**Background**
Schools that teach programming and robotics want a six-legged walking robot that pupils can rebuild as well as program. The maker sells classroom equipment from a catalogue. Pupils from about ten years old will carry the robot, take it apart and stall its legs by hand. A computer sends it movements and speech by Wi-Fi and shows what it sees.

**Goals**
- Walk in any direction on a table, and stay stable while stepping.
- Send live 640 × 480 video and play sound.
- Let pupils change a foot, a leg or the camera without tools.
- Offer at least four free places for add-on modules.
- Walk for 0.3 hours on a charge, at about 30 W.
- Pass over objects 40 mm high between its feet.

**Constraints**
- Volume: 3,000 robots a year.
- Making cost: at most €220, for a catalogue price below €600.
- Mass: at most 1.5 kg, so that a child can lift it with one hand.
- Standing size: within a 400 mm circle and 220 mm high, to fit the storage boxes.
- Supply: 7.4 V, charged through the three-pin, 2.5 mm pitch balance lead of the two-cell lithium chargers that schools already have. A teacher may use a screwdriver to change the battery.
- Loads: 1.5 N m at any driven joint, and a hand pressing on the top shell with 40 N while the robot stands on all feet.
- If every joint is held stalled, the supply must cut out before its wiring overheats.
- Use: dry classrooms, with daily handling.
- The maker has a design office, a prototype workshop and an assembly hall. It buys from general suppliers of machined, sheet-metal, cast, moulded and printed parts, springs, cables, electronics, motors and packaging.

# The design

**What the legs must carry**

1. **Load cases.** I allow 1,350 g, or 13.2 N. Walking on alternate sets of three legs, an even share is 4.4 N a foot. I size for half the weight, 6.6 N, because tables and strides are uneven. The other cases are a joint held at 1.5 N m and 40 N on the shell.

2. **Two driven joints a leg.** A hip swings the leg about a vertical axis and a knee lifts it. A third joint would place the foot freely, but six more servos at 57 g add 342 g and bring the robot to 1.69 kg, over the limit. They would also cost half as much again in servos. The price is scrubbing: a 16° hip swing moves a foot 91.5 × sin 16° = 25 mm, square to its leg. For the four corner legs that is 60° off straight ahead, so 22 mm of it goes sideways.

3. **Leg sizes.** The hip axes lie 78 mm from the centre and the knee axes 59 mm further out. The foot stands 32 mm beyond the knee and 76 mm below it. This stays inside the 400 mm circle and lifts the hips clear of a 40 mm object.
   - Knee, standing: 6.6 N × 32 mm = 0.21 N m.
   - Knee, at full stretch: 6.6 N × 82.5 mm = 0.54 N m.
   - Hip, with floor friction of 0.6: 4 N × 91.5 mm = 0.37 N m.

   A standard-size servo with 1.5 N m at stall covers all three. I take 0.6 N m as its lasting torque, which leaves little margin at full stretch.

**One joint, used twelve times**

4. **A shaft held at both ends.** An arm on the servo's spline alone is simpler. But the foot tilts the hip with 6.6 N × 91.5 mm = 0.6 N m, and the output shaft is held over only about 8 mm, so its bearings would see 75 N. A U-bracket with a second pivot under the servo spreads the supports to about 43 mm and cuts this to 14 N.

5. **Bracket.** It is ABS, moulded round a bought brass insert that takes the 25-tooth spline. Stall torque twists the web between the driven arm and the rail. At 4.3 × 20 mm the shear stress is 1,500 / (0.29 × 20 × 4.3²) = 14 MPa. At 3 mm it would be about 28 MPa, beyond what ABS bears in shear. Lower down the web is 3 mm, which lets the servo's lead swing past.

6. **Pivot.** The bracket must sink 2.9 mm onto the spline, so its lower arm ends up 3 mm below the servo holder. An acetal pin is then pushed in from below. The bracket is never sprung open, and the pin runs well against ABS.

7. **Holder.** The servo is ordered with one lug and no bottom cover. An L-shaped ABS holder closes the case, supports the lug and carries the next joint's socket. This saves a cover and a second frame, but a shop-bought servo will not fit as a spare.

**Coming apart in a pupil's hands**

8. **One slide everywhere.** Screws would need tools, and plain snap hooks would carry the leg loads themselves. I use a T-slot 4.8 mm deep with a 15.2 mm head. The wings take the load, and a spring tongue keeps the rail from sliding out. At 1.5 N m, a lip sees about 1,500 / 13 = 115 N. Over the 13.3 mm that bears in a holder, that bends the 1.9 mm lip to about 15 MPa.

9. **Fit and detent.** Rails have 0.2 mm of play at each side, so any rail enters any slot made for it. Eight crush ribs, biting 0.1 mm, steady it. The tongue bends 0.75 mm over the ridge and should let go at about 25 N, still to be tested. Legs and feet enter from below, so the floor pushes them against their stops and away from release.

10. **Feet.** The foot is a hollow taper with mostly 2 mm walls. No core could pass beneath its rail, so rail and foot are two mouldings, glued over a 12 mm plug.

**Twelve sides, two storeys**

11. **Body.** Six legs and four add-ons need ten places. A twelve-sided body, 116 mm across flats, gives the legs equal 60° spacing and leaves six sockets free.

12. **Battery below, controller above.** Side by side, pack and controller would meet the sockets, so the body would have to grow. Stacked, the pack comes out through the belly and the servo plugs face up.

13. **Shell.** The dome clicks on by two tabs, so leads can be changed by hand. Two spigots inside its skirt stop a carrying grip from squeezing the tabs free. The leads pass under its raised rim.

14. **Camera.** It is fixed, since the robot can turn. A module with its own JPEG encoder keeps the video small enough for a six-wire ribbon. Its housing uses the same slide.

**Power that survives a stall**

15. **Supply.** A 1,300 mAh two-cell pack gives 1.3 Ah / 4 A = 0.32 h of walking. Twelve stalled servos draw 24 A. A 15 A blade fuse opens at that, while the switch carries 30 A and the pack's connector takes peaks of 30 A. The balance socket lies flush with the belly. Each servo has a keyed three-pin plug, and 12 of the 24 digital ports stay free.

    The blade fuse can't see a few stalled servos, so the main board has twelve resettable fuses that hold 0.75 A and trip at 1.5 A. By its torque a standing knee draws about 2 A × 0.21 / 1.5 = 0.28 A, and one at full stretch 0.72 A. A stalled servo still draws 2 A × 6 / 7.4 = 1.6 A when the pack is down to its 6 V cut-off. Both margins are under a tenth, and warmth lowers what the fuse holds and what the servo draws. Each fuse feeds one servo's port and the free port beside it, so a servo plugged into the wrong port is guarded too. An add-on there shares the 0.75 A.

**Making**

- Twelve kinds of ABS moulding. One bracket tool and one holder tool each make 36,000 pieces a year, which spreads their cost. Draft is mostly 1°, or 0.6° at fits. The slots' bearing faces have none along the rail, so slides or blades form them.
- Pivot pin: moulded acetal.
- Three FR4 boards, etched and reflowed; their headers are soldered in.
- Battery pad: die-cut adhesive foam.
- Bought: servos, inserts, screws, pack, switch, fuses, connectors, speaker, camera module and spiral wrap.

**Assembly and service**

1. Screw each servo to its holder, lower the bracket onto the spline, drive the horn screw and push in the pin.
2. Fit switch, fuse holder, sockets and wiring in the lower body; solder the switch and screw on the upper body.
3. Plug in the battery outside the belly, lay it in and screw the hatch.
4. Build the controller and drop it into its pocket.
5. Glue the feet to their clips, join the legs and push them up into the body.
6. Plug in the leads, wind on the wraps, click on the dome and slide on the camera.

A foot pulls straight off; once the slides have their catch, a finger must open it first. A leg or the camera also needs the dome lifted and its plugs drawn.

**Check against the brief**

- Stable stepping: met, with the centre 85 mm inside each edge of the three-foot triangle at mid-stride, and about 60 mm at the ends of a 16° swing.
- Walking in any direction: to be tested, because the corner feet scrub.
- Video and sound: to be tested.
- Tool-free changes: provided for; release forces to be tested.
- Free places: met, six.
- Walking time: 0.32 h from new cells at 30 W. To be tested; an aged pack will fall short. A larger pack and bay have to be worked out, unless the buyer, still to be asked, accepts 0.3 h from new cells only.
- Passing over 40 mm: met when standing; the hips clear 52 mm, and the knee leads hang to about 45 mm.
- Cost: not costed, so the €220 isn't shown; bought parts, mouldings, tools and assembly have to be priced before release. Bought servos, two-joint legs and one shared joint serve it.
- Mass: about 1,350 g, to be weighed.
- Daily handling: not shown; wear of the tongues and tabs, and the brackets' life under repeated stalls, are to be tested.
- Size: met, about 362 mm across and 196 mm high.
- Supply and charging: met, 7.4 V with the three-pin socket.
- 1.5 N m: web and lips calculated, the whole leg to be tested; missed along the slides. A hand that holds a standing foot down against a stalled knee pulls with up to 1,500 / 32 = 47 N. That is more than the tongue's 25 N, so the foot or leg comes off and must be clicked on again. The slides need a catch that no pull opens but a finger does; its strength and its place in the mouldings have to be worked out.
- 40 N on the shell: at an even share each knee sees (40 + 13.2) / 6 × 32 mm = 0.28 N m, under the lasting 0.6 N m. If only three feet carry it, 0.57 N m draws 0.76 A, more than a port fuse holds. A larger one may not trip on a stalled servo, so it must be chosen together with the timed current limit named below; the dome is to be tested.
- All joints stalled: the fuse is sized for it on a charged pack; opening time to be tested. At 6 V the twelve draw only 19 A, 1.3 times its rating, which may not open it for many minutes. A smaller fuse has to be worked out against the servos' starting current. Six stalled servos draw only 14 A, even on a full pack of 8.4 V with 2.3 A each, and never open it. Each turns 2.3 A × 8.4 V = 19 W into heat under a pupil's hand, until its port fuse trips. The port fuses' rating in a warm controller, and how hot the servo's case gets before a trip or under a lasting load just too light for one, are to be tested. So is the controller's own heat: a tripped fuse gives off about 0.8 W, and twelve about 10 W. A load just short of a trip can put 1.5 A × 8.4 V = 13 W into a held servo without end, so each port needs a timed current limit.

Other weak spots: there is no brake, so only gear friction holds an unpowered leg. Beyond about 70° of hip swing a leg meets its neighbour, and software must prevent that.

The model that follows doesn't have the catch, the port limits or the newly chosen fuses yet. Please don't release it to schools before all of them are in and tested.

design.py (build123d, millimetres) builds the pieces and their assembly, and ends with product, the parts list, where each made piece names the folder of its shop programs. Its other words: bodies: what moves as one, the first standing still; joins: how the copies of a body hold; joints: a tree, each at 0 in the pose drawn; flexible: thin and springy; cables: drawn only; order: each copy with the way it comes from, and how far; show: about six seconds of the product at work; yearly: how many are made in a year; spec: the ratings, loads, sizes and flows of such a product; drives: what moves each axis; tools: tool points with their payload; balances: it walks, flies, swims or balances. Part 1 of 2:

FILE: design.py
"""A classroom hexapod of clip-together mouldings, with twelve servo joints, a camera and a Wi-Fi controller."""

import math

from build123d import *


# Mouldings, all in ABS but the pivot pin
DRAFT, FIT_DRAFT = 1, 0.6
WALL, THIN_WALL, LEAD_IN = 2, 1.6, 0.6

# Slide joint of body, modules, feet and camera: a T-slot with a ridge, and a rail with a heel that stops it and a spring tongue whose barb clicks behind the ridge.
# Any rail runs free in any slot. The tongue stays bent on the slot's floor and holds the wings on the lips, and eight short crush ribs steady the rail at its two ends
SLOT_NECK, SLOT_HEAD, SLOT_HEEL, SLOT_LIP, SLOT_DEPTH, SLOT_EDGE = 11.4, 15.2, 17.2, 1.9, 4.8, 0.5
SLIDE_PLAY, SIDE_PLAY = 0.25, 0.2  # between the two pieces' faces and again behind the rail; at each side
RIDGE_WIDE, RIDGE_HIGH, RIDGE_TOP, RIDGE_FLANK = 4.6, 0.5, 0.4, 50
RAIL_NECK, RAIL_HEAD, HEEL_WIDE = (wide - 2 * SIDE_PLAY for wide in (SLOT_NECK, SLOT_HEAD, SLOT_HEEL))
RAIL_CHANNEL, RAIL_BACK = 5.6, SLOT_DEPTH - SLIDE_PLAY
RAIL_TAIL, RAIL_STOP, RAIL_LEAD, RAIL_CHAMFER = 16, 10, 3.8, 0.5
RIB_CRUSH, RIB_LONG, RIB_RAMP, RIB_DEPTH = 0.1, 1.5, 0.8, 3.2
TONGUE_WIDE, TONGUE_THICK, TONGUE_ROOT, TONGUE_PRELOAD = (3.6, 2), (2.9, 1.8), 12, 0.25  # at its root and tip
TONGUE_BACK, BARB_TOP = SLOT_DEPTH - RIDGE_HIGH - 0.1, SLOT_DEPTH + TONGUE_PRELOAD

# Standard-size servo. In a module the shaft is z, the servo points along x, and z = 0 is the holder's underside
SERVO_BACK, SERVO_FRONT, SERVO_WIDE = -10, 30.5, 20
SERVO_BOTTOM, SERVO_SHOULDER, SERVO_TOP, SERVO_BOSS = 8, 37.8, 39.5, 41
LUG_Z, LUG_THICK, LUG_END = 29.5, 2.3, 37.8
LUG_SCREWS = [(35, y) for y in (-5, 5)]
LUG_SCREW_LONG, LUG_PILOT, LUG_TIP_ROOM = 5, (4, 1.3), 0.8  # two pilots stand in the lug and lengthen the screws' blind holes, which end over the T-slot
CASE_SCREWS = [(x, y) for x in (-6.8, 27.3) for y in (-7, 7)]
SPLINE_D, SPLINE_ROOT, SPLINE_TEETH, SPLINE_TOP = 5.9, 5.3, 25, 44.2  # 25T servo spline
SHAFT_D, SHAFT_FOOT = 6, 33
CASE_SCREW_LONG = 32  # through holder and middle case into the gear cover
LEAD_Z, LEAD_X, LEAD_BEND, GROMMET = 11.5, -11.4, 3.8, 2.2

# Servo holder
HOLDER_END, HOLDER_SLOT_Z, CASE_SEAT = 39, 17.6, 1.8
PIVOT_D, PIVOT_SHANK, PIVOT_BORE, PIVOT_BOSS, PIVOT_TIP, PIVOT_BARB = 7, 6.2, 4, 6.3, 7.8, 0.35
FINGER_ROOT, FINGER_WIDE, FINGER_GAP, BARB_ROOM = 2.6, 2.6, 4.2, 0.2
GUIDE_APEX, GUIDE_FLANK, GUIDE_WEB = 1.2, 30, 1.5

# U-bracket
BRACKET_WEB, BRACKET_TIP, BRACKET_WIDE, BRACKET_WALL, BRACKET_BEND = -20, 8.5, 20, 3, 4.5
BRACKET_BACK, BRACKET_STEP = 4.3, (14.5, 18.5)
BRACKET_EDGE = 0.6
BRACKET_LOW, BRACKET_HIGH, BRACKET_RAIL_Z = -6, 46.6, 23
WINDOW, WINDOW_X = (6, 11, 1), -10
HUB_D, HUB_LOW, HUB_HIGH, HORN_SEAT, HORN_BORE, PIVOT_HOLE = 10.5, 41.3, 47.8, 45.8, 6.2, 7.3
INSERT_D, INSERT_WAIST, INSERT_GROOVE = 7.6, 6.9, (43.2, 44)

# Foot: x = 0 is the holder's end, z = 0 the height of the knee axis
FOOT_TOP, FOOT_SHOULDER, FOOT_LONG, FOOT_AXIS = 9.5, -10.1, 76, -6.8
FOOT_DEEP, FOOT_WIDE, FOOT_CORNER, FOOT_TIP = 22, 27, 5.5, 10.5
FOOT_FACE = FOOT_AXIS + FOOT_DEEP / 2
PANEL_WIDE, PANEL_TIP, PANEL_END, PANEL_DEEP = 12.6, 1.6, -57.5, 1.3
PLUG_LONG, PLUG_ROOM, BOND_LINE, GATE_FLAT = 12, (12.2, 17), 0.15, 15.3

# Body
SIDES, LEGS = 12, 6
BODY_FLAT, BODY_CORNER, BODY_LOW, BODY_SEAM, BODY_HIGH = 58, 16, 65, 85.4, 96
BODY_FOOT_EDGE, BODY_TOP_EDGE, BODY_GROOVE = 2.5, (3.5, 5), 0.4
BODY_SLOT_REACH = 2  # how far above their ridges the sockets stay parallel
FLOOR = BODY_LOW + WALL
DECK = BODY_HIGH - WALL
MODULE_Z = FOOT_LONG - HOLDER_SLOT_Z
SOCKET_Z = MODULE_Z + BRACKET_RAIL_Z
HIP_RADIUS = BODY_FLAT + SLIDE_PLAY - BRACKET_WEB
HIP_POSE = (0, 3, 0, 2, 5, 1)  # degrees off the servo's centre
SERVO_TRAVEL, RATED_TORQUE, STALL_TORQUE = 180, 0.6, 1.5
BODY_SCREWS, BODY_SEAT = [(x, y) for x in (-24.5, 24.5) for y in (-37, 37)], 82.4

# Supply, under the controller
BATTERY, BATTERY_Y, BATTERY_NOSE = (70, 35, 15), -8, (11, 6, 12)  # 2S lithium polymer pack; its protection board and leads sit at one side
COUPLER, COUPLER_AT, COUPLER_HALF = (5.4, 14), (-19, 13.2), 11  # XT30 (2+2): thick and high, mating face, length of each half
COUPLER_POLES, COUPLER_TAPS = [(0, 2.7), (0, 7.7)], [(-1, 11.4), (1, 11.4)]
BAY, BAY_X, BAY_Y, BAY_TOP, KERB_HIGH, SLACK_Y = (74.6, 42.4), -1.6, -5, 82.4, 1.4, 28
HATCH_RIM, HATCH_SCREW, HATCH_EAR, HATCH_TAB = 0.8, (41.5, BAY_Y), 8, 10
WELL_Z, SWITCH_AT, SWITCH_WELL, SWITCH_HOLE = 70.5, (0, -39), (33, 15.4), (28.4, 11)
SWITCH_DEEP, SWITCH_TAGS, TAG_LONG, TAG_EYE, EYE_HIGH = 15, (-7, 7), 5.5, 2, 3.5
SERVICE_Y, FUSE_WELL, FUSE_X, BALANCE_X = 40.5, (19, 11), 7, -10.4
FUSE_HOLDER, FUSE_TOP, BALANCE_SOCKET, BALANCE_FLANGE, BALANCE_TOP, PLAY = (13, 7), 84.5, (10, 6), (10, 8.6), 79, 0.2
FUSE_BLADES = (-4.05, 4.05)  # mini blade fuse, ISO 8820-3
BALANCE_PITCH = 2.5  # JST XH
POWER_Y, POWER_BODY, POWER_FLANGE, POWER_SEAT = 20.5, (13.6, 7.6), (24, 7.6), 79  # T-connector
POWER_SCREWS = [(x, POWER_Y + 0.6) for x in (-9.6, 9.6)]
POWER_BLADES = [(3.6, 1.2, 4), (-3.3, 4, 1.2)]  # place and section; as on every T (Deans) connector the crossbar is plus and the stem minus
WIRE_CLIPS, CLIP_POST, CLIP_GAP, CLIP_TOP = [(43, -17, 70), (43.2, 13, 120)], 3, 2.5, 78  # x, y and the way of the wires
POCKET_FLOOR, PAD, PAD_CORNER, PAD_THICK = 85.4, (44, 26), 3, 2

# Controller
CONTROLLER, CONTROLLER_Z, CONTROLLER_CORNER = (53, 56), 86, 5
CONTROLLER_SEAM, CONTROLLER_DECK, CONTROLLER_HIGH, CONTROLLER_SEAT = 10.8, 18, 30, 6.5
CONTROLLER_SCREWS = [(x, y) for x in (-19.5, 19.5) for y in (-21, 21)]
TOWER, TOWER_Y, FINGER_ROOM = (28, 32), 9, (68, 26)
VENTS, VENT_PITCH, VENT_WIDE = 3, 7, 4.6
PCB, PITCH, PIN = 1.6, 2.54, 0.64
BOARD_HOLE, PIN_HOLE, RIBBON_HOLE, POWER_HOLE = 2.5, 1, 0.8, 2.8
MAIN_BOARD, MAIN_Z = (49.4, 52.4), 10
PORT_X, PORT_ROWS, PORTS_USED = 19.2, 12, (1, 2, 5, 6, 9, 10)
HEADER_HIGH, PIN_HIGH, PLUG_HIGH, PLUG_KEY = 2.5, 6, 14, 1
PORT_FUSE, PORT_FUSES = (4.6, 3.2, 0.8), [(side * x, y) for side in (1, -1) for x in (6.3, 12.6) for y in (0.2, 5, 9.8)]  # chip size 1812; one for each pair of ports
ANALOG_AT, I2C_AT, SERIAL_AT, CAMERA_PORT_AT = (0, -20.5), (-8.5, -11.8), (6.5, -9.3), (6.5, -13.6)
STACK_Y, STACK_PINS, STACK_HIGH = -3.5, 8, 8.5
RADIO_BOARD, RADIO_Y, LAMP_AT, RESET_AT = (23, 27.6), 8.7, (-6, 0.2), (6, 0.2)
RADIO_Z = MAIN_Z + PCB + STACK_HIGH + HEADER_HIGH
SPEAKER_D, SPEAKER_HIGH, SPEAKER_Y, SPEAKER_PINS_AT = 28, 5, -4, (10.8, 13.6)
SPEAKER_PITCH, SPEAKER_HOLE, SPEAKER_SOCKET, SPEAKER_MOUTH, SPEAKER_PLUG = 1.5, 0.7, (4.5, 6, 3.7), 4.7, (3.4, 5, 2.6)  # JST ZH, side entry
RIBBON_PITCH, RIBBON_PINS, RIBBON_SOCKET = 2, 6, (13.9, 4.5, 6)  # JST PH

# Dome: (half the width across flats, height) of each ring of facets
DOME_RINGS = [(50.3, BODY_HIGH), (50, 111), (46, 126), (38.5, 139), (29, 148.5), (21, 153)]
DOME_TOP = DOME_RINGS[-1][1]
BAND_FLAT, BAND_HIGH, BAND_EDGE, INDENT_Z = 51.9, 6.3, 1.7, 105
SKIRT_FOOT, SKIRT_HEAD, RIBBON_X = 19.5, 25, 12
SKIRT_GAP = (10, 0.8)
BAND_DIP, BAND_SPLAY = (50.5, 38), 3  # the wedge that bevels the band's ramps: its apex at their foot and head, and its flanks' slope
DOME_WALL, TAB_WIDE = 2.5, 10
TAB_THICK, TAB_CATCH, TAB_TIP, TAB_BARB, TAB_RAMP, TAB_SLOT = (1.8, 1.1), 89, 85.8, 1, 50, 3
SPIGOT_HIGH, SPIGOT_PLAY, SPIGOT_LEAD = 4.5, 0.25, (0.9, 2)

# Camera: z = 0 is its underside
CAMERA, CAMERA_Y, CAMERA_CORNER, CAMERA_WALL = (34.5, 46), 3, 2, 1.8
CAMERA_SEAM, CAMERA_DECK, CAMERA_SPINE, LENS_Z, HEAD_BACK = 17.5, 23, (12, 24.5), 26, 1.5
DIP_Z, DIP_TOP, DIP_FOOT, SEAM_EDGE = 11, 17, 9, 0.6
FRONT_BEVEL, DECK_BEVEL, LENS_BEVEL = 2.2, 1, 0.8
LENS_D, CAMERA_RAIL_Y, RIBBON_GAP = 8.5, 2, (10.4, 2.2)
RIBBON_GRIP = 1.3  # the housing's seam pinches the ribbon, as its strain relief
CAMERA_SCREWS, CAMERA_SEAT = [(x, -12) for x in (-12, 12)], 10
CAMERA_BOARD, CAMERA_BOARD_Y, CAMERA_PLUG_Z = (29, 35), 11.1, 7.5
LENS_BASE, LENS_HIGH, FLEX, FLEX_SOCKET, FLEX_SOCKET_Y = 8.8, 8, (12.5, 0.3), (16.1, 5.6, 2), 13.8  # 24-way flex tail at 0.5


def lean(height, draft=DRAFT):
    return abs(height) * math.tan(math.radians(draft))


def oblong(wide, deep, corner, z, at=(0, 0)):
    with BuildSketch(Plane.XY.offset(z)) as outline:
        with Locations(at):
            RectangleRounded(wide, deep, corner) if corner else Rectangle(wide, deep)
    return outline.sketch


def dodecagon(flat, z, corner=0):
    with BuildSketch(Plane.XY.offset(z)) as outline:
        RegularPolygon(flat, SIDES, major_radius=False, rotation=180 / SIDES)
        if corner:
            fillet(outline.vertices(), corner)
    return outline.sketch


def polygon(points, plane=Plane.XY):
    with BuildSketch(plane) as outline:
        with BuildLine():
            Polyline(*points, close=True)
        make_face()
    return outline.sketch


def both_sides(half):
    """An outline that is symmetric in its first coordinate."""
    return [*half, *((-u, v) for u, v in reversed(half))]


def pad(wide, deep, corner, z0, z1, at=(0, 0), draft=DRAFT, mode=Mode.ADD):
    """A block or pocket that has its size at z0 and narrows by the draft toward z1."""
    k = lean(z1 - z0, draft)
    ends = [oblong(wide, deep, corner, z0, at), oblong(wide - 2 * k, deep - 2 * k, corner and max(corner - k, 0.2), z1, at)]
    return loft(ends, ruled=True, mode=mode) if draft else extrude(ends[0], z1 - z0, dir=(0, 0, 1), mode=mode)


def pegs(d, z0, z1, places=((0, 0),), draft=DRAFT, mode=Mode.ADD):
    """Bosses or holes of diameter d at z0, which narrow by the draft toward z1."""
    far, high = d / 2 - lean(z1 - z0, draft), abs(z1 - z0)
    with Locations(*[(x, y, (z0 + z1) / 2) for x, y in places]):
        return Cone(*((d / 2, far) if z1 > z0 else (far, d / 2)), high, mode=mode) if draft else Cylinder(d / 2, high, mode=mode)


def holes(d, z0, z1, places=((0, 0),), draft=0):
    return pegs(d, z0, z1, places, draft, Mode.SUBTRACT)


def pocket(wide, deep, corner, z0, z1, at=(0, 0), draft=DRAFT):
    return pad(wide, deep, corner, z0, z1, at, draft, Mode.SUBTRACT)


def row(count, pitch):
    return [(k - (count - 1) / 2) * pitch for k in range(count)]


def flank(x):
    """How far the flank of the slot's ridge lies from its middle, at the depth x."""
    return RIDGE_TOP / 2 + (x - SLOT_DEPTH + RIDGE_HIGH) / math.tan(math.radians(RIDGE_FLANK))


def slot(before, after, reach=RAIL_TAIL):
    """The room of a T-slot behind the face x = 0. It runs along z, with its ridge at z = 0, and opens out beyond the rail's reach.
    A slot longer than a servo holder's is widened for the rail's heel, which stops at the step."""
    def section(z, head):
        k, neck = lean(max(z - reach, -z - behind, 0), FIT_DRAFT), SLOT_NECK / 2 + lean(z, FIT_DRAFT)
        side, lip = head / 2 + k, SLOT_LIP - k
        half = [(neck + SLOT_EDGE + 1, 1), (neck, -SLOT_EDGE), (neck, -lip), (side - 0.2, -lip), (side, -lip - 0.2), (side, -SLOT_DEPTH - k)]
        return polygon([(x, y) for y, x in both_sides(half)], Plane.XY.offset(z))

    def run(start, end, head):
        return [section(z, head) for z in (start, *(z for z in (-behind, 0, reach) if start < z < end), end)]

    stepped, behind = before > RAIL_TAIL, RAIL_TAIL + 2
    with BuildPart() as room:
        loft(run(-RAIL_STOP if stepped else -before, after, SLOT_HEAD), ruled=True)
        if stepped:
            loft(run(-before, -RAIL_STOP, SLOT_HEEL), ruled=True)
        ridge = [(flank(x), -x) for x in (SLOT_DEPTH + 1, SLOT_DEPTH - RIDGE_HIGH)]
        extrude(polygon([(x, z) for z, x in both_sides(ridge)], Plane.XZ), RIDGE_WIDE / 2, both=True, mode=Mode.SUBTRACT)
    return room.part


def rail_draft(z):
    return lean(max(z + RAIL_STOP, 0), FIT_DRAFT)


def rail(tail=RAIL_TAIL, lead=RAIL_LEAD, heel=HEEL_WIDE):
    """The male slide as it lies in a slot, on a face at x = SLIDE_PLAY: two hooked prongs on a common heel, and between them a tapered spring tongue.
    The tongue is drawn free: the slot's floor bends it 0.25, and the ridge at z = 0 another 0.5."""
    def prong(z, side, head=RAIL_HEAD, nose=0):
        k, under, back = rail_draft(z), SLOT_LIP + nose / 2, RAIL_BACK - nose / 2
        inner, tip, neck = RAIL_CHANNEL / 2 + k, head / 2 - k - nose, (RAIL_NECK - nose) / 2 - k
        wing = [(-under, neck), (-under, tip - 0.2), (-under - 0.2, tip), (lean(tip - inner, FIT_DRAFT) - back, tip), (-back, inner)]
        return polygon([(x, side * y) for x, y in ((host, inner), (host, neck + SLOT_EDGE + host), (-SLOT_EDGE, neck), *wing)], Plane.XY.offset(z))

    def ribs(z, side, sunk):
        """Across the saw teeth on a prong's back and on its wing's tip."""
        x, y, inner, high = sunk - SLOT_DEPTH - RIB_CRUSH, SLOT_HEAD / 2 + RIB_CRUSH - sunk, RAIL_CHANNEL / 2 + rail_draft(z), 0.7
        teeth = [(x, inner), (x + high, inner), (x + high, inner + high)], [(-RIB_DEPTH, y), (-RIB_DEPTH, y - high), (-RIB_DEPTH - high, y - high)]
        return [polygon([(u, side * v) for u, v in tooth], Plane.XY.offset(z)) for tooth in teeth]

    (root, tip), crest, ramp, host = (thick - TONGUE_BACK for thick in TONGUE_THICK), flank(SLOT_DEPTH), RAIL_LEAD - RAIL_CHAMFER, SLIDE_PLAY + 0.3
    tongue = [(root + 0.5, -TONGUE_ROOT), (root, 0.8 - TONGUE_ROOT), (tip, ramp), (tip - 0.1, lead), (0.2 - TONGUE_BACK, lead), (-TONGUE_BACK, ramp),
              (-BARB_TOP, crest + 0.4), (-BARB_TOP, crest), (-TONGUE_BACK, crest - flank(BARB_TOP) + flank(TONGUE_BACK)), (-TONGUE_BACK, -TONGUE_ROOT)]
    widths = [(TONGUE_WIDE[0] / 2, -TONGUE_ROOT), (TONGUE_WIDE[1] / 2, ramp), (TONGUE_WIDE[1] / 2 - lean(lead - ramp), lead)]
    with BuildPart() as male:
        for side in (-1, 1):
            loft([prong(-RAIL_STOP, side), prong(lead - RAIL_CHAMFER, side), prong(lead, side, nose=RAIL_CHAMFER)], ruled=True)
            loft([prong(z, side, heel) for z in (-tail, -RAIL_STOP)], ruled=True)
            for z in (1.5 - RAIL_STOP, lead - RAIL_CHAMFER - RIB_RAMP - RIB_LONG - 0.1):
                steps = ((-RIB_RAMP, 0.6), (0, 0), (RIB_LONG, 0), (RIB_LONG + RIB_RAMP, 0.6))
                for sections in zip(*(ribs(z + along, side, sunk) for along, sunk in steps)):
                    loft(sections, ruled=True)
        pad(TONGUE_BACK + host, RAIL_CHANNEL, 0, -tail, -TONGUE_ROOT, ((host - TONGUE_BACK) / 2, 0), 0)
        with BuildPart():
            extrude(polygon(tongue, Plane.XZ), RAIL_CHANNEL, both=True)
            extrude(polygon(both_sides(widths), Plane.YZ), 2 * SLOT_DEPTH, both=True, mode=Mode.INTERSECT)
        k = lean(HEEL_WIDE)
        extrude(polygon([(0, -tail), (HEEL_WIDE, k - tail), (HEEL_WIDE, lead - k), (0, lead), (-HEEL_WIDE, lead - k), (-HEEL_WIDE, k - tail)], Plane.YZ), 2 * SLOT_DEPTH, both=True, mode=Mode.INTERSECT)
    return male.part


HOLDER_SLOT = Plane((HOLDER_END, 0, HOLDER_SLOT_Z), x_dir=(1, 0, 0), z_dir=(0, 1, 0)).location
BRACKET_RAIL = Pos(BRACKET_WEB - SLIDE_PLAY, 0, BRACKET_RAIL_Z)
BODY_SOCKETS = [Rot(0, 0, k * 360 / SIDES) * Pos(BODY_FLAT, 0, SOCKET_Z) for k in range(SIDES)]
DOME_SLOT = Plane((0, CAMERA_Y + CAMERA_RAIL_Y, DOME_TOP), x_dir=(0, 0, 1), z_dir=(0, 1, 0)).location
CAMERA_RAIL = Plane((0, CAMERA_RAIL_Y, -SLIDE_PLAY), x_dir=(0, 0, 1), z_dir=(0, 1, 0)).location


def spline(z):
    """The outline of the servo's spline."""
    radii = (SPLINE_D / 2, SPLINE_ROOT / 2)
    return polygon([tuple(Vector(radii[k % 2], 0).rotate(Axis.Z, k * 180 / SPLINE_TEETH))[:2] for k in range(2 * SPLINE_TEETH)], Plane.XY.offset(z))


def make_spline_insert():
    """Brass, knurled, with a groove that locks it along its axis; the horn screw clamps its floor on the servo's spline"""
    outer, waist = INSERT_D / 2, INSERT_WAIST / 2
    low, high = INSERT_GROOVE
    with BuildPart() as insert:
        revolve(polygon([(1.6, HUB_LOW), (outer, HUB_LOW), (outer, low), (waist, low), (waist, high), (outer, high), (outer, HORN_SEAT), (1.6, HORN_SEAT)], Plane.XZ), Axis.Z)
        extrude(spline(SPLINE_TOP), HUB_LOW - SPLINE_TOP, dir=(0, 0, 1), mode=Mode.SUBTRACT)
        holes(SPLINE_D + 0.1, HUB_LOW, HUB_LOW + 0.4, draft=45)
    return insert.part


def make_u_bracket():
    def profile(y, edge=0):
        k, reach = lean(y, FIT_DRAFT) + edge, BRACKET_TIP + 1
        web, low, high = BRACKET_WEB + k, BRACKET_LOW + k, BRACKET_HIGH - k
        thin, thick, floor, roof = BRACKET_WEB + BRACKET_WALL - k, BRACKET_WEB + BRACKET_BACK - k, BRACKET_LOW + BRACKET_WALL - k, BRACKET_HIGH - BRACKET_WALL + k
        with BuildSketch(Plane.XZ.offset(-y)) as section:
            Polygon((reach, low), (reach, floor), (thin, floor), (thin, BRACKET_STEP[0]), (thick, BRACKET_STEP[1]), (thick, roof), (reach, roof), (reach, high), (web, high), (web, low), align=None)
            fillet(section.vertices().group_by(Axis.X)[0], BRACKET_BEND - k)
            fillet([v for v in section.vertices() if v.X < 0 and min(abs(v.Y - floor), abs(v.Y - roof)) < 0.01 and v.X > web + 0.1], BRACKET_BEND - BRACKET_WALL + k)
        return section.sketch

    half, tip = BRACKET_WIDE / 2, BRACKET_TIP - lean(BRACKET_WIDE / 2)
    with BuildPart() as bracket:
        loft([profile(*place) for place in ((-half, BRACKET_EDGE), (BRACKET_EDGE - half,), (0,), (half - BRACKET_EDGE,), (half, BRACKET_EDGE))], ruled=True)
        with BuildSketch(Plane.XY.offset(BRACKET_LOW - 1)) as plan:
            Polygon((BRACKET_WEB - 1, -half - 0.1), (tip, -half - 0.1), (BRACKET_TIP, 0), (tip, half + 0.1), (BRACKET_WEB - 1, half + 0.1), align=None)
            fillet(plan.vertices().group_by(Axis.X)[1], 3)
        extrude(amount=BRACKET_HIGH - BRACKET_LOW + 2, mode=Mode.INTERSECT)
        # Driven arm: the hub, moulded round the spline insert, and the well of the horn screw
        pegs(HUB_D, HUB_LOW, HUB_HIGH, draft=0)
        chamfer(bracket.edges().group_by(Axis.Z)[-1], 0.7)
        holes(INSERT_WAIST, HUB_LOW, HORN_SEAT)
        holes(INSERT_D, HUB_LOW, INSERT_GROOVE[0])
        holes(INSERT_D, INSERT_GROOVE[1], HORN_SEAT)
        holes(HORN_BORE, HUB_HIGH, HORN_SEAT)
        # Free arm: plain bearing on the pivot pin
        holes(PIVOT_HOLE, BRACKET_LOW, BRACKET_LOW + BRACKET_WALL + 1)
        holes(PIVOT_HOLE + 0.8, BRACKET_LOW, BRACKET_LOW + 0.5, draft=45)
        for face, way in ((BRACKET_LOW, 1), (BRACKET_HIGH, -1)):
            pocket(*WINDOW, face, face + way * (BRACKET_WALL + 1), (WINDOW_X, 0), draft=0)
        add(BRACKET_RAIL * rail())
    return bracket.part


def make_servo_holder():
    long, middle = HOLDER_END - SERVO_BACK, (HOLDER_END + SERVO_BACK) / 2
    post = HOLDER_END - SERVO_FRONT - 0.1
    with BuildPart() as holder:
        # The tray closes the servo's case, the post stands under its lug
        pad(long, SERVO_WIDE, 1, SERVO_BOTTOM, 0, (middle, 0), FIT_DRAFT)
        pad(post, SERVO_WIDE, 1, SERVO_BOTTOM, LUG_Z, (HOLDER_END - post / 2, 0), FIT_DRAFT)
        extrude(polygon([(HOLDER_END - 3.5, 0), (HOLDER_END, 4.5), (HOLDER_END + 1, 0)], Plane.XZ), SERVO_WIDE, both=True, mode=Mode.SUBTRACT)
        with BuildPart(mode=Mode.SUBTRACT):
            pad(SERVO_FRONT - SERVO_BACK - 2 * THIN_WALL, SERVO_WIDE - 2 * THIN_WALL, 1, SERVO_BOTTOM, WALL, ((SERVO_FRONT + SERVO_BACK) / 2, 0))
            holes(5.4, WALL, SERVO_BOTTOM, CASE_SCREWS, FIT_DRAFT)
            holes(PIVOT_SHANK + 3.4, WALL, PIVOT_BOSS, draft=DRAFT)
        pocket(4.4, SERVO_WIDE - 2 * THIN_WALL, 0.6, 0, SERVO_BOTTOM, (HOLDER_END - 4, 0))
        for x, y in CASE_SCREWS:
            pocket(4.2, 6.2, 2, 0, CASE_SEAT, (x, y + math.copysign(1, y)), draft=0)
        holes(2.35, SERVO_BOTTOM, CASE_SEAT, CASE_SCREWS, FIT_DRAFT)
        holes(PIVOT_SHANK + 0.1, 0, PIVOT_BOSS)
        holes(PIVOT_SHANK + 0.7, 0, 0.4, draft=45)
        pegs(LUG_PILOT[0], LUG_Z, LUG_Z + LUG_PILOT[1], LUG_SCREWS, 5)
        holes(1.6, LUG_Z + LUG_PILOT[1], LUG_Z + LUG_THICK - LUG_SCREW_LONG - LUG_TIP_ROOM, LUG_SCREWS, FIT_DRAFT)
        pocket(post - 2 * WALL, 4.4, 0.6, LUG_Z, LUG_Z - 2.4, (HOLDER_END - post / 2, 0))
        add(HOLDER_SLOT * slot(SERVO_WIDE / 2 + 1, SERVO_WIDE / 2 + 1), mode=Mode.SUBTRACT)
    return holder.part


def make_pivot_pin():
    """It goes in last, so that the bracket need not be sprung over the spline. Its shank and two lands bear over the whole boss, and two fingers with ramped barbs keep it in.
    With the horn screw out the bracket lifts, the pin's end stands 3 proud of the arm, and pliers pull it"""
    journal, shank, bore, catch = PIVOT_D / 2, PIVOT_SHANK / 2, PIVOT_BORE / 2, PIVOT_BOSS + BARB_ROOM
    tip, floor = PIVOT_TIP, BRACKET_LOW + WALL

    def notch(z, side):
        """The V between the lands, in which a finger stands."""
        apex = GUIDE_APEX + lean(z - FINGER_ROOT, FIT_DRAFT)
        half = [(apex, 0), (apex + journal * math.tan(math.radians(GUIDE_FLANK)), journal)]
        return polygon([(side * x, y) for y, x in both_sides(half)], Plane.XY.offset(z))

    with BuildPart() as pin:
        profile = [(0, BRACKET_LOW), (journal - 0.3, BRACKET_LOW), (journal, BRACKET_LOW + 0.3), (journal, 0), (shank, 0), (shank, catch), (shank + PIVOT_BARB, catch + PIVOT_BARB),
                   (shank + PIVOT_BARB, catch + 0.6), (shank - 0.15, tip), (bore, tip), (bore - lean(tip - floor), floor), (0, floor)]
        revolve(polygon(profile, Plane.XZ), Axis.Z)
        pocket(FINGER_GAP + 0.2, 2 * PIVOT_D, 0, tip, FINGER_ROOT)
        for y in row(2, FINGER_WIDE + PIVOT_D):
            pocket(2 * PIVOT_D, PIVOT_D, 0, tip, FINGER_ROOT, (0, y))
        # The lands run on between the fingers to the tip, and a web across the bore ties them
        with BuildPart():
            ring = [(bore - lean(tip - FINGER_ROOT), FINGER_ROOT), (shank, FINGER_ROOT), (shank, catch + 0.6), (shank - 0.4, tip), (bore, tip)]
            revolve(polygon(ring, Plane.XZ), Axis.Z)
            for side in (-1, 1):
                loft([notch(z, side) for z in (FINGER_ROOT, tip)], ruled=True, mode=Mode.SUBTRACT)
        pad(GUIDE_WEB, PIVOT_BORE + 0.6, 0, floor, tip, draft=FIT_DRAFT)
    return pin.part


def foot_section(z, inset=0):
    """Across the foot at height z; its sides lean away from the parting."""
    t = (z - FOOT_SHOULDER) / (-FOOT_LONG - FOOT_SHOULDER)
    deep, wide, corner = (top + (tip - top) * t - inset for top, tip in ((FOOT_DEEP / 2, FOOT_TIP / 2), (FOOT_WIDE / 2, FOOT_TIP / 2), (FOOT_CORNER, FOOT_TIP / 2 - 0.6)))
    side = wide - lean(deep)
    with BuildSketch(Plane.XY.offset(z)) as section:
        with Locations((FOOT_AXIS, 0)):
            Polygon((deep, -side), (deep, side), (0, wide), (-deep, side), (-deep, -side), (0, -wide), align=None)
        fillet([v for v in section.vertices() if abs(v.X - FOOT_AXIS) > 0.1], corner)
    return section.sketch


def foot_face(z):
    """Where the foot's outer face lies at height z."""
    return FOOT_FACE - (FOOT_DEEP - FOOT_TIP) / 2 * max(FOOT_SHOULDER - z, 0) / (FOOT_LONG + FOOT_SHOULDER) - lean(max(z - FOOT_SHOULDER, 0))


def foot_room(end, play=0):
    """The hollow of the foot from its shoulder down to the height end, or with play what is glued into it."""
    with BuildPart() as room:
        loft([foot_section(z, WALL + play) for z in (FOOT_SHOULDER, end)], ruled=True)
        wall = [(foot_face(z) - PANEL_DEEP - THIN_WALL - play, z) for z in (FOOT_SHOULDER, end)]
        extrude(polygon([*wall, (FOOT_DEEP, end), (FOOT_DEEP, FOOT_SHOULDER)], Plane.XZ), FOOT_WIDE, both=True, mode=Mode.SUBTRACT)
    return room.part


def panel(*places):
    """A sunk panel with bevelled sides in the foot's outer face; each place is a height, the floor's width and its depth there."""
    def section(z, wide, deep):
        x = foot_face(z) - deep
        return polygon([(x + out, y) for y, out in both_sides([(wide / 2, 0), (wide / 2 + deep + 1, deep + 1)])], Plane.XY.offset(z))

    with BuildPart() as sunk:
        loft([section(*place) for place in places], ruled=True)
    return sunk.part


def make_foot():
    """A hollow taper, cored from the shoulder, with the V of the panel on its outer face."""
    with BuildPart() as foot:
        loft([foot_section(FOOT_SHOULDER), foot_section(-FOOT_LONG)], ruled=True)
        fillet(foot.edges().group_by(Axis.Z)[0], 3)
        add(foot_room(2.5 - FOOT_LONG), mode=Mode.SUBTRACT)
        add(panel((FOOT_SHOULDER, PANEL_WIDE, PANEL_DEEP), (PANEL_END + PANEL_DEEP, PANEL_TIP, PANEL_DEEP), (PANEL_END - 0.5, PANEL_TIP, -0.5)), mode=Mode.SUBTRACT)
    return foot.part


def make_foot_clip():
    """The plate that lies at the holder's end, with the rail, on a plug that is glued into the foot. No core could pass under the rail, so the seam at the shoulder parts the two"""
    rise, end, lid = FOOT_TOP - FOOT_SHOULDER, FOOT_SHOULDER - PLUG_LONG, -TONGUE_ROOT - WALL
    with BuildPart() as clip:
        steps = ((0, 0), (rise - 2, lean(rise - 2)), (rise, 2))
        loft([Pos(0, 0, up) * foot_section(FOOT_SHOULDER, inset) for up, inset in steps], ruled=True)
        back = [(SLIDE_PLAY, FOOT_SHOULDER), (SLIDE_PLAY + lean(rise, FIT_DRAFT), FOOT_TOP)]
        extrude(polygon([*back, (FOOT_DEEP, FOOT_TOP), (FOOT_DEEP, FOOT_SHOULDER)], Plane.XZ), FOOT_WIDE, both=True, mode=Mode.INTERSECT)
        add(panel((FOOT_SHOULDER, PANEL_WIDE, PANEL_DEEP), (FOOT_TOP, PANEL_WIDE + 2 * lean(rise), PANEL_DEEP)), mode=Mode.SUBTRACT)
        # The plug steps down to the root of the rail's tongue, has a flat for the gate's scar, and is cored from below, with a rib under each prong
        with BuildPart():
            add(foot_room(end, BOND_LINE))
            pad(2 * GATE_FLAT, 2 * FOOT_WIDE, 0, FOOT_SHOULDER, end, mode=Mode.INTERSECT)
            step = [(-RAIL_BACK, FOOT_SHOULDER), (-RAIL_BACK, -TONGUE_ROOT), (-FOOT_DEEP, -TONGUE_ROOT - lean(FOOT_DEEP)), (-FOOT_DEEP, FOOT_SHOULDER)]
            extrude(polygon(step, Plane.XZ), FOOT_WIDE, both=True, mode=Mode.SUBTRACT)
            pocket(SLOT_DEPTH + SLIDE_PLAY, RAIL_CHANNEL, 0, FOOT_SHOULDER, -TONGUE_ROOT, ((SLIDE_PLAY - SLOT_DEPTH) / 2, 0), 0)
            with BuildPart(mode=Mode.SUBTRACT):
                pad(*PLUG_ROOM, 2, end, lid, (FOOT_AXIS - (PANEL_DEEP + THIN_WALL - WALL) / 2, 0))
                for y in row(2, (RAIL_CHANNEL + RAIL_NECK) / 2):
                    pocket(FOOT_DEEP, THIN_WALL, 0, FOOT_SHOULDER, end, (FOOT_AXIS, y), FIT_DRAFT)
        add(rail(TONGUE_ROOT + 1, FOOT_TOP, RAIL_HEAD))
    return clip.part


def make_lower_body():
    edge, bay = BODY_LOW + BODY_FOOT_EDGE, (BAY_X, BAY_Y)
    k, skin, ledge = lean(BODY_SEAM - edge, FIT_DRAFT), SLOT_LIP, WELL_Z + WALL
    with BuildPart() as socket:
        pad(2 * (SLOT_DEPTH + WALL), SLOT_HEAD + 2 * WALL + 0.4, 1.5, FLOOR - 1, BODY_SEAM, draft=FIT_DRAFT)
        pad(2 * (SLOT_DEPTH + WALL) + 0.2, SLOT_HEEL + 2 * WALL + 0.2, 1.5, FLOOR - 1, SOCKET_Z - RAIL_STOP + WALL, draft=FIT_DRAFT)
    with BuildPart() as room:
        add(slot(SOCKET_Z - BODY_LOW + 1, BODY_SEAM - SOCKET_Z + 1, BODY_SLOT_REACH))
        pad(SLOT_DEPTH, SLOT_HEEL + 0.3, 0, BODY_LOW - SOCKET_Z, edge - SOCKET_Z - 0.5, (-1, 0), FIT_DRAFT)
    with BuildPart() as body:
        loft([dodecagon(BODY_FLAT - inset, z, BODY_CORNER - inset) for inset, z in ((BODY_GROOVE, BODY_SEAM), (0, BODY_SEAM - BODY_GROOVE), (k, edge), (k + BODY_FOOT_EDGE, BODY_LOW))], ruled=True)
        with BuildPart(mode=Mode.SUBTRACT):
            loft([dodecagon(BODY_FLAT - inset, z, BODY_CORNER - inset) for inset, z in ((skin, BODY_SEAM), (skin + k, edge + 1), (skin + k + 1.5, FLOOR))], ruled=True)
            add([Rot(0, 0, n * 360 / SIDES) * Pos(BODY_FLAT, 0) * socket.part for n in range(SIDES)], mode=Mode.SUBTRACT)
        add([place * room.part for place in BODY_SOCKETS], mode=Mode.SUBTRACT)
        # Battery bay with the rebate and screw boss of its hatch. Beside the battery's connector the wall is only a kerb, over which the slack of its leads is drawn
        pad(BAY[0] + 2 * WALL + 0.6, BAY[1] + 2 * WALL + 0.6, 3, FLOOR, BAY_TOP, bay)
        pad(9, 6.4, 2, FLOOR + 2, FLOOR + 11, (HATCH_SCREW[0] - 1.4, BAY_Y))
        pad(12, 12, 4, FLOOR, FLOOR + 4, (HATCH_SCREW[0] - 0.6, BAY_Y))
        pocket(*BAY, 1, FLOOR, BAY_TOP, bay, -FIT_DRAFT)
        pocket(BAY[0] + 2 * HATCH_RIM + 0.4, BAY[1] + 2 * HATCH_RIM + 0.4, 2, BODY_LOW, FLOOR, bay, 0)
        pocket(HATCH_EAR, HATCH_EAR + 0.4, 0, BODY_LOW, FLOOR, (HATCH_SCREW[0] - HATCH_EAR / 2, BAY_Y), 0)
        holes(HATCH_EAR + 0.4, BODY_LOW, FLOOR + 2, [HATCH_SCREW])
        pocket(58, 15, 0, BAY_TOP, FLOOR + KERB_HIGH, (-14, COUPLER_AT[1] + 0.5))
        pocket(8, HATCH_TAB + 2, 0, BAY_TOP, FLOOR, (BAY_X - BAY[0] / 2, BAY_Y))
        for y in row(2, HATCH_TAB + 7):  # two stops keep the battery clear of the hatch's tab
            pad(4.4, THIN_WALL, 0, FLOOR, BAY_TOP - 5, (BAY_X - BAY[0] / 2 + 1, BAY_Y + y), FIT_DRAFT)
        holes(1.8, FLOOR + 11, FLOOR, [HATCH_SCREW], FIT_DRAFT)
        # Wells for the switch and the fuse; the mouth of the balance socket lies flush with the belly
        for (wide, deep), at in ((SWITCH_WELL, SWITCH_AT), (FUSE_WELL, (FUSE_X, SERVICE_Y))):
            pad(wide + 2 * THIN_WALL, deep + 2 * THIN_WALL, 3, FLOOR, ledge, at)
            pocket(wide, deep, 1.5, BODY_LOW, WELL_Z, at)
        pocket(*SWITCH_HOLE, 0, WELL_Z, ledge, SWITCH_AT, 0)
        for x, z, seat, window in ((FUSE_X, ledge, FUSE_HOLDER, [side - 1.8 for side in FUSE_HOLDER]), (BALANCE_X, FLOOR, BALANCE_FLANGE, BALANCE_SOCKET)):
            pad(*(side + 4.2 for side in seat), 1.5, z, z + 5, (x, SERVICE_Y))
            pocket(*(side + 3 * PLAY for side in seat), 0, z + 5, z, (x, SERVICE_Y))
            pocket(*(side + 3 * PLAY + LEAD_IN for side in seat), 0, z + 5, z + 5 - LEAD_IN, (x, SERVICE_Y), 45)
            pocket(*(side + 2 * PLAY for side in window), 0, z - WALL, z, (x, SERVICE_Y), 0)
        # The power socket is screwed on two posts, and two forks keep the switch's wires low, clear of the seam
        pegs(5.2, FLOOR, POWER_SEAT, POWER_SCREWS, FIT_DRAFT)
        holes(1.8, POWER_SEAT, POWER_SEAT - 9, POWER_SCREWS, FIT_DRAFT)
        for x, y, way in WIRE_CLIPS:
            pegs(CLIP_POST, FLOOR, CLIP_TOP, [tuple(Vector(x, y) + Vector(0, v).rotate(Axis.Z, way))[:2] for v in row(2, CLIP_POST + CLIP_GAP)], FIT_DRAFT)
        # Screw posts
        pegs(10, FLOOR, BODY_SEAM, BODY_SCREWS, FIT_DRAFT)
        holes(6.4, BODY_LOW, BODY_SEAT, BODY_SCREWS, FIT_DRAFT)
        holes(6.7, BODY_SEAM, BODY_SEAM - 1, BODY_SCREWS)
        holes(3.2, BODY_SEAT, BODY_SEAM, BODY_SCREWS)
    return body.part


def make_upper_body():
    inward, down = BODY_TOP_EDGE
    k, tab_y = lean(BODY_HIGH - down - BODY_SEAM), BAND_FLAT + 0.3
    room = [side + 1 for side in CONTROLLER]
    with BuildPart() as body:
        loft([dodecagon(BODY_FLAT - inset, z, BODY_CORNER - inset) for inset, z in ((BODY_GROOVE, BODY_SEAM), (0, BODY_SEAM + BODY_GROOVE), (k, BODY_HIGH - down), (inward, BODY_HIGH))], ruled=True)
        loft([dodecagon(BODY_FLAT - inset, z, BODY_CORNER - inset) for inset, z in ((WALL, BODY_SEAM), (WALL + k, BODY_HIGH - down - 0.6), (inward + 1.1, DECK))], ruled=True, mode=Mode.SUBTRACT)
        # Pocket for the controller, widened for two fingers and its sound, with two rails and the window of the power socket
        for wide, deep in (room, FINGER_ROOM):
            pad(wide + 2 * WALL, deep + 2 * WALL, CONTROLLER_CORNER + WALL, DECK, POCKET_FLOOR - WALL)
        for wide, deep in (room, FINGER_ROOM):
            pocket(wide, deep, CONTROLLER_CORNER, BODY_HIGH, POCKET_FLOOR)
            pocket(wide + 2 * LEAD_IN, deep + 2 * LEAD_IN, CONTROLLER_CORNER + LEAD_IN, BODY_HIGH, BODY_HIGH - 2 * LEAD_IN, draft=45)
        for side in (-1, 1):
            pad(THIN_WALL, 34, 0.5, POCKET_FLOOR, CONTROLLER_Z, (side * PORT_X, 0))
        pocket(POWER_BODY[0] + 2 * PLAY, POWER_BODY[1] + 2 * PLAY, 0, POCKET_FLOOR, POCKET_FLOOR - WALL, (0, POWER_Y), 0)
        pocket(POWER_BODY[0] + 2.4, POWER_BODY[1] + 2.4, 0, POCKET_FLOOR - WALL, POCKET_FLOOR - WALL + 1.2, (0, POWER_Y), 45)
        # Under the pocket, a nest for the top of the battery's connector
        (x, y), thick, top = COUPLER_AT, COUPLER[0] + 3 * PLAY, FLOOR + COUPLER[1] + PLAY
        pad(COUPLER_HALF + THIN_WALL, THIN_WALL, 0, POCKET_FLOOR - 1, top - 1.8, (x, y + (thick + THIN_WALL) / 2))
        for side in (-1, 1):
            pad(THIN_WALL, thick + 1, 0, POCKET_FLOOR - 1, top, (x + side * COUPLER_HALF / 2, y + 0.5))
            pad(THIN_WALL, 3.6, 0, POCKET_FLOOR - 1, top - 1.4, (x + side * (COUPLER_HALF + PLAY + THIN_WALL / 2), y - 1.2))
        # Slots and catches for the dome's tabs
        for side in (-1, 1):
            pad(TAB_WIDE + 2, THIN_WALL, 0, BODY_HIGH - 1, TAB_CATCH, (0, side * (tab_y + THIN_WALL / 2 - 0.1)), FIT_DRAFT)
            pocket(TAB_WIDE + 0.6, TAB_SLOT, 0, BODY_HIGH, DECK, (0, side * (tab_y - TAB_SLOT / 2 - 0.1)), 0)
        # Behind each tab a spigot stands inside the dome's skirt. It centres the dome and bears a hand's grip; at the back it leaves room for the ribbon
        flat, top = DOME_RINGS[0][0] - DOME_WALL - SPIGOT_PLAY, BODY_HIGH + SPIGOT_HIGH
        with BuildPart():
            loft([dodecagon(flat - inset, z) for inset, z in ((0, BODY_HIGH), (lean(SPIGOT_HIGH - SPIGOT_LEAD[1], 1.2), top - SPIGOT_LEAD[1]), (SPIGOT_LEAD[0], top))], ruled=True)
            loft([dodecagon(flat - WALL + lean(z - BODY_HIGH), z) for z in (BODY_HIGH, top)], ruled=True, mode=Mode.SUBTRACT)
            pad(2 * SKIRT_FOOT, 2 * BODY_FLAT, 0, BODY_HIGH, top, mode=Mode.INTERSECT)
            pocket(RIBBON_GAP[0] + 1 + SKIRT_FOOT, BODY_FLAT, 0, BODY_HIGH, top, (RIBBON_X + SKIRT_FOOT / 2, -BODY_FLAT), -DRAFT)
        # Screw bosses, and the ribs that hold down fuse holder and balance socket
        pegs(6.6, DECK, BODY_SEAM - 1, BODY_SCREWS)
        holes(2.35, BODY_SEAM - 1, DECK, BODY_SCREWS, FIT_DRAFT)
        pad(THIN_WALL, FUSE_HOLDER[1], 0, DECK, FUSE_TOP + PLAY, (FUSE_X, SERVICE_Y))
        pad(THIN_WALL + 0.2, BALANCE_SOCKET[1], 0, DECK, BALANCE_TOP + PLAY, (BALANCE_X + 4.6, SERVICE_Y))
    return body.part


def make_battery_hatch():
    wide, deep = (side + 2 * HATCH_RIM for side in BAY)
    end = BAY_X - wide / 2
    with BuildPart() as hatch:
        pad(wide, deep, 2, BODY_LOW, FLOOR, (BAY_X, BAY_Y), 0)
        pad(HATCH_EAR, HATCH_EAR, 0, BODY_LOW, FLOOR, (HATCH_SCREW[0] - HATCH_EAR / 2, BAY_Y), 0)
        pegs(HATCH_EAR, BODY_LOW, FLOOR + 2, [HATCH_SCREW], 0)
        holes(4.6, BODY_LOW, FLOOR, [HATCH_SCREW])
        holes(2.4, FLOOR, FLOOR + 2, [HATCH_SCREW])
        tab = [(end + 2, FLOOR), (end + 2, FLOOR + 1.8), (end - 2.5, FLOOR + 1.8), (end - 2.5, FLOOR + 0.7), (end - 2, FLOOR + PLAY), (end, FLOOR + PLAY), (end, FLOOR)]
        extrude(polygon(tab, Plane.XZ.offset(-BAY_Y)), HATCH_TAB / 2, both=True)
    return hatch.part


def make_battery_pad():
    """Self-adhesive foam that presses the battery on its hatch"""
    with BuildPart() as foam:
        pad(*PAD, PAD_CORNER, 0, PAD_THICK, draft=0)
    return foam.part


def dome_rings(inset):
    """The rings of the dome, set in square to its facets."""
    rings, inner = [Vector(*ring) for ring in DOME_RINGS + [(0, DOME_TOP)]], [(DOME_RINGS[0][0] - inset, BODY_HIGH)]
    normals = [(b - a).normalized().rotate(Axis.Z, 90) for a, b in zip(rings, rings[1:])]
    for ring, a, b in zip(rings[1:], normals, normals[1:]):
        inner.append(tuple(ring + (a + b) * (inset / (1 + a.dot(b))))[:2])
    return [dodecagon(flat, z) for flat, z in inner]


def indent():
    """What is cut from the dome's rim on one side, for the leads to pass under it."""
    return [(SKIRT_FOOT, BODY_HIGH), (SKIRT_HEAD, INDENT_Z), (BODY_FLAT, INDENT_Z), (BODY_FLAT, BODY_HIGH)]


def make_dome():
    def band(bottom):
        top = bottom + BAND_HIGH
        return [dodecagon(flat, z) for flat, z in ((BAND_FLAT, BODY_HIGH), (BAND_FLAT - lean(top - BAND_EDGE - BODY_HIGH), top - BAND_EDGE), (DOME_RINGS[1][0] - 0.3, top + 0.3))]

    ridge_y, reach, low = CAMERA_Y + CAMERA_RAIL_Y, DOME_RINGS[-2][0] + 4, BODY_HIGH + BAND_EDGE
    with BuildPart() as dome:
        loft(dome_rings(0), ruled=True)
        # The band follows the rim: low at front and back, high over the indents
        loft(band(low), ruled=True)
        with BuildPart():
            loft(band(INDENT_Z), ruled=True)
            for side in (-1, 1):
                wedges = [[(0, side * apex), *((x, side * BODY_FLAT) for x in row(2, 2 * BAND_SPLAY * (BODY_FLAT - apex)))] for apex in BAND_DIP]
                loft([polygon(wedge, Plane.XY.offset(z)) for wedge, z in zip(wedges, (BODY_HIGH, INDENT_Z + BAND_HIGH + 1))], ruled=True, mode=Mode.SUBTRACT)
        with BuildPart(mode=Mode.SUBTRACT):
            loft(dome_rings(DOME_WALL), ruled=True)
            pocket(SLOT_HEEL + 2 * WALL, 2 * reach, 0, DOME_TOP, DOME_TOP - SLOT_DEPTH - WALL)
        for side in (-1, 1):
            extrude(polygon([(side * x, z) for x, z in indent()], Plane.XZ), BODY_FLAT, both=True, mode=Mode.SUBTRACT)
        pocket(RIBBON_GAP[0] + 1, 16, 0, BODY_HIGH, BODY_HIGH + RIBBON_GAP[1], (RIBBON_X, -BAND_FLAT), 0)  # for the camera's ribbon
        for x in row(2, TAB_WIDE + SKIRT_GAP[0]):  # the skirt stands clear of the body beside each tab
            pocket(SKIRT_GAP[0], 2 * BODY_FLAT, 0, BODY_HIGH, BODY_HIGH + SKIRT_GAP[1], (x, 0), 0)
        # Camera slot; its lips end where the flat top does
        add(DOME_SLOT * slot(reach + ridge_y, reach - ridge_y), mode=Mode.SUBTRACT)
        for side in (-1, 1):
            pocket((SLOT_HEAD if side > 0 else SLOT_HEEL) + 0.7, 12, 0, DOME_TOP, DOME_TOP - SLOT_LIP - 0.6, (0, side * (DOME_RINGS[-1][0] + 7)), 0)
        # Two spring tabs click under the catches of the body, whose spigots keep a grip from freeing them. Their barbs are ramped both ways,
        # and let go at a pull of five times the robot's weight, or at half that under one edge of the rim
        face, root = BAND_FLAT + lean(BODY_HIGH - TAB_CATCH), TAB_CATCH + 0.1
        crest, back = root - TAB_BARB / math.tan(math.radians(TAB_RAMP)), face - TAB_THICK[1]
        barb = [(face, root), (face + TAB_BARB, crest), (face + TAB_BARB, crest - 0.3), (face - 0.2, TAB_TIP), (back + lean(root - TAB_TIP), TAB_TIP), (back, root)]
        tab = [(BAND_FLAT, BODY_HIGH), *barb, (BAND_FLAT - TAB_THICK[0], BODY_HIGH - 0.6), (BAND_FLAT - TAB_THICK[0] - 0.5, BODY_HIGH)]
        for side in (-1, 1):
            with BuildPart():
                extrude(polygon([(side * y, z) for y, z in tab], Plane.YZ), TAB_WIDE, both=True)
                pad(TAB_WIDE, 2 * BODY_FLAT, 0, BODY_HIGH, TAB_TIP, mode=Mode.INTERSECT)
    return dome.part


def dip(play=0):
    """Where the camera's seam dips under the lens."""
    return polygon(both_sides([(DIP_FOOT / 2 + play, DIP_Z - play), (DIP_TOP / 2 + play, CAMERA_SEAM)]), Plane.XZ)


def camera_plan(inset, z):
    """Round behind, and bevelled at the front."""
    with BuildSketch(Plane.XY.offset(z)) as plan:
        Rectangle(*(side - 2 * inset for side in CAMERA))
        chamfer(plan.vertices().group_by(Axis.Y)[-1], FRONT_BEVEL - 0.6 * inset)
        fillet(plan.vertices().group_by(Axis.Y)[0], CAMERA_CORNER - inset)
    return plan.sketch

def make_camera_base():
    inside, post = [side - 2 * CAMERA_WALL for side in CAMERA], CAMERA_SEAT + 3
    k = lean(CAMERA_SEAM - 1.5)
    with BuildPart() as base:
        steps = ((SEAM_EDGE, CAMERA_SEAM), (0, CAMERA_SEAM - SEAM_EDGE), (k, 1), (k + 1, 0))
        loft([camera_plan(inset, z) for inset, z in steps], ruled=True)
        with BuildPart(mode=Mode.SUBTRACT):
            pad(*inside, 1.6, CAMERA_SEAM, CAMERA_WALL)
            # Screw posts, and grooves that narrow to the board's thickness and width at their foot
            for side in (-1, 1):
                for y in (CAMERA_BOARD_Y - 0.7, CAMERA_BOARD_Y + PCB + 0.7):
                    pocket(5, 1.4, 0, CAMERA_WALL, post - 2, (side * inside[0] / 2, y), FIT_DRAFT)
                pocket(2, PCB + 1, 0, CAMERA_WALL, post - 2, (side * (CAMERA_BOARD[0] / 2 + 1), CAMERA_BOARD_Y + PCB / 2), FIT_DRAFT)
            holes(7.8, CAMERA_WALL, post, CAMERA_SCREWS, FIT_DRAFT)
        holes(4.8, 0, CAMERA_SEAT, CAMERA_SCREWS, FIT_DRAFT)
        holes(5.3, post, post - 1, CAMERA_SCREWS)
        holes(2.4, CAMERA_SEAT, post, CAMERA_SCREWS)
        extrude(Pos(0, inside[1] / 2 - 1) * dip(SEAM_EDGE), 2 * CAMERA_WALL, dir=(0, 1, 0), mode=Mode.SUBTRACT)
        pocket(RIBBON_GAP[0], 3 * CAMERA_WALL, 0, CAMERA_SEAM, CAMERA_SEAM - RIBBON_GRIP, (0, -inside[1] / 2), 0)
        add(CAMERA_RAIL * rail())
    return base.part


def camera_arch(inset):
    """The camera's head, or with an inset the room in it."""
    wide, long = (side - 2 * inset for side in CAMERA)
    front, back, radius = long / 2, HEAD_BACK + inset, wide / 2 - lean(LENS_Z - CAMERA_SEAM) - 0.05
    top = LENS_Z + radius
    k = lean(top - CAMERA_SEAM)
    with BuildPart() as arch:
        with BuildSketch(Plane.XZ):
            with BuildLine():
                Polyline((radius, LENS_Z), (wide / 2 - 0.05, CAMERA_SEAM), (0.05 - wide / 2, CAMERA_SEAM), (-radius, LENS_Z))
                ThreePointArc((-radius, LENS_Z), (0, top - lean(radius)), (radius, LENS_Z))
            make_face()
        extrude(amount=long, both=True)
        extrude(polygon([(back, CAMERA_SEAM), (front, CAMERA_SEAM), (front - k, top), (back + k, top)], Plane.YZ), wide, both=True, mode=Mode.INTERSECT)
        for end, finish, size in ((-1, chamfer, FRONT_BEVEL - inset * 0.6), (0, fillet, 0.8 - inset * 0.2)):
            finish([edge for edge in arch.faces().sort_by(Axis.Y)[end].edges() if edge.center().Z > CAMERA_SEAM + 1], size)
    return arch.part


def make_camera_head():
    wide, long = CAMERA
    deck, deck_y = HEAD_BACK + 6 + long / 2, (HEAD_BACK + 6 - long / 2) / 2
    with BuildPart() as head:
        add(camera_arch(0))
        with BuildPart() as back:
            pad(wide - 0.2, deck, CAMERA_CORNER, CAMERA_SEAM, CAMERA_DECK, (0, deck_y))
            chamfer(back.edges().group_by(Axis.Z)[-1], DECK_BEVEL)
        pad(CAMERA_SPINE[0], deck - 0.4, 0.6, CAMERA_DECK - DECK_BEVEL, CAMERA_SPINE[1], (0, deck_y))
        add(camera_arch(CAMERA_WALL), mode=Mode.SUBTRACT)
        pocket(wide - 2 * CAMERA_WALL - 0.2, deck - 2 * CAMERA_WALL + 1, 0.6, CAMERA_SEAM, CAMERA_DECK - CAMERA_WALL, (0, deck_y + 0.5))
        # The tongue that fills the dip
        k = lean(CAMERA_SEAM - DIP_Z)
        with BuildPart():
            extrude(dip(), long, dir=(0, 1, 0))
            front, back = long / 2, long / 2 - CAMERA_WALL
            extrude(polygon([(front, CAMERA_SEAM), (back, CAMERA_SEAM), (back + k, DIP_Z), (front - k, DIP_Z)], Plane.YZ), wide, both=True, mode=Mode.INTERSECT)
        with Locations(Plane.XZ.offset(-long / 2)), Locations((0, LENS_Z)):
            Cylinder(LENS_D / 2, 3 * CAMERA_WALL, mode=Mode.SUBTRACT)
            Cone(LENS_D / 2 + LENS_BEVEL + 1.4, LENS_D / 2 + LENS_BEVEL - 1, 2.4, mode=Mode.SUBTRACT)
        # Two ribs in the arch close on the board's top edge and press it into the base's grooves
        top = CAMERA_WALL + CAMERA_BOARD[1]
        with BuildPart():
            for x in row(2, CAMERA_BOARD[0] / 2):
                pad(1.2, 2 * long, 0, LENS_Z + wide / 2, top - 3.5, (x, 0), FIT_DRAFT)
            add(camera_arch(CAMERA_WALL / 2), mode=Mode.INTERSECT)
            notch = both_sides([(PCB / 2, top), (PCB / 2 + lean(2.5), top - 2.5), (PCB / 2 + LEAD_IN, top - 3.5)])
            extrude(polygon([(CAMERA_BOARD_Y + PCB / 2 + y, z) for y, z in notch], Plane.YZ), wide, both=True, mode=Mode.SUBTRACT)
        # Screw bosses
        pegs(5.3, CAMERA_DECK - 1, CAMERA_SEAT + 2, CAMERA_SCREWS)
        holes(1.8, CAMERA_SEAT + 2, CAMERA_DECK - CAMERA_WALL, CAMERA_SCREWS, FIT_DRAFT)
    return head.part


def make_controller_base():
    with BuildPart() as base:
        pad(*CONTROLLER, CONTROLLER_CORNER, CONTROLLER_SEAM, 0)
        with BuildPart(mode=Mode.SUBTRACT):
            pad(*(side - 2 * THIN_WALL for side in CONTROLLER), CONTROLLER_CORNER - THIN_WALL, CONTROLLER_SEAM, THIN_WALL)
            holes(7.6, THIN_WALL, MAIN_Z, CONTROLLER_SCREWS, FIT_DRAFT)
            holes(SPEAKER_D + 2.8, THIN_WALL, THIN_WALL + 2.5, [(0, SPEAKER_Y)], DRAFT)
            pegs(SPEAKER_D + 2 * PLAY, THIN_WALL, THIN_WALL + 2.5, [(0, SPEAKER_Y)], 0)
        holes(4.8, 0, CONTROLLER_SEAT, CONTROLLER_SCREWS, FIT_DRAFT)
        holes(2.5, MAIN_Z, CONTROLLER_SEAT, CONTROLLER_SCREWS, FIT_DRAFT)
        pocket(POWER_BODY[0] + 0.6, POWER_BODY[1] + 0.6, 0.3, 0, THIN_WALL, (0, POWER_Y), 0)
        for y in row(5, 4):
            pocket(20 - abs(y), 1.8, 0.8, 0, THIN_WALL, (0, SPEAKER_Y + y), 0)
        for x in row(2, CONTROLLER[0] - THIN_WALL):
            for y in row(VENTS, VENT_PITCH):
                pocket(2 * THIN_WALL, VENT_WIDE, 0, CONTROLLER_SEAM, 2 * THIN_WALL, (x, y))
    return base.part
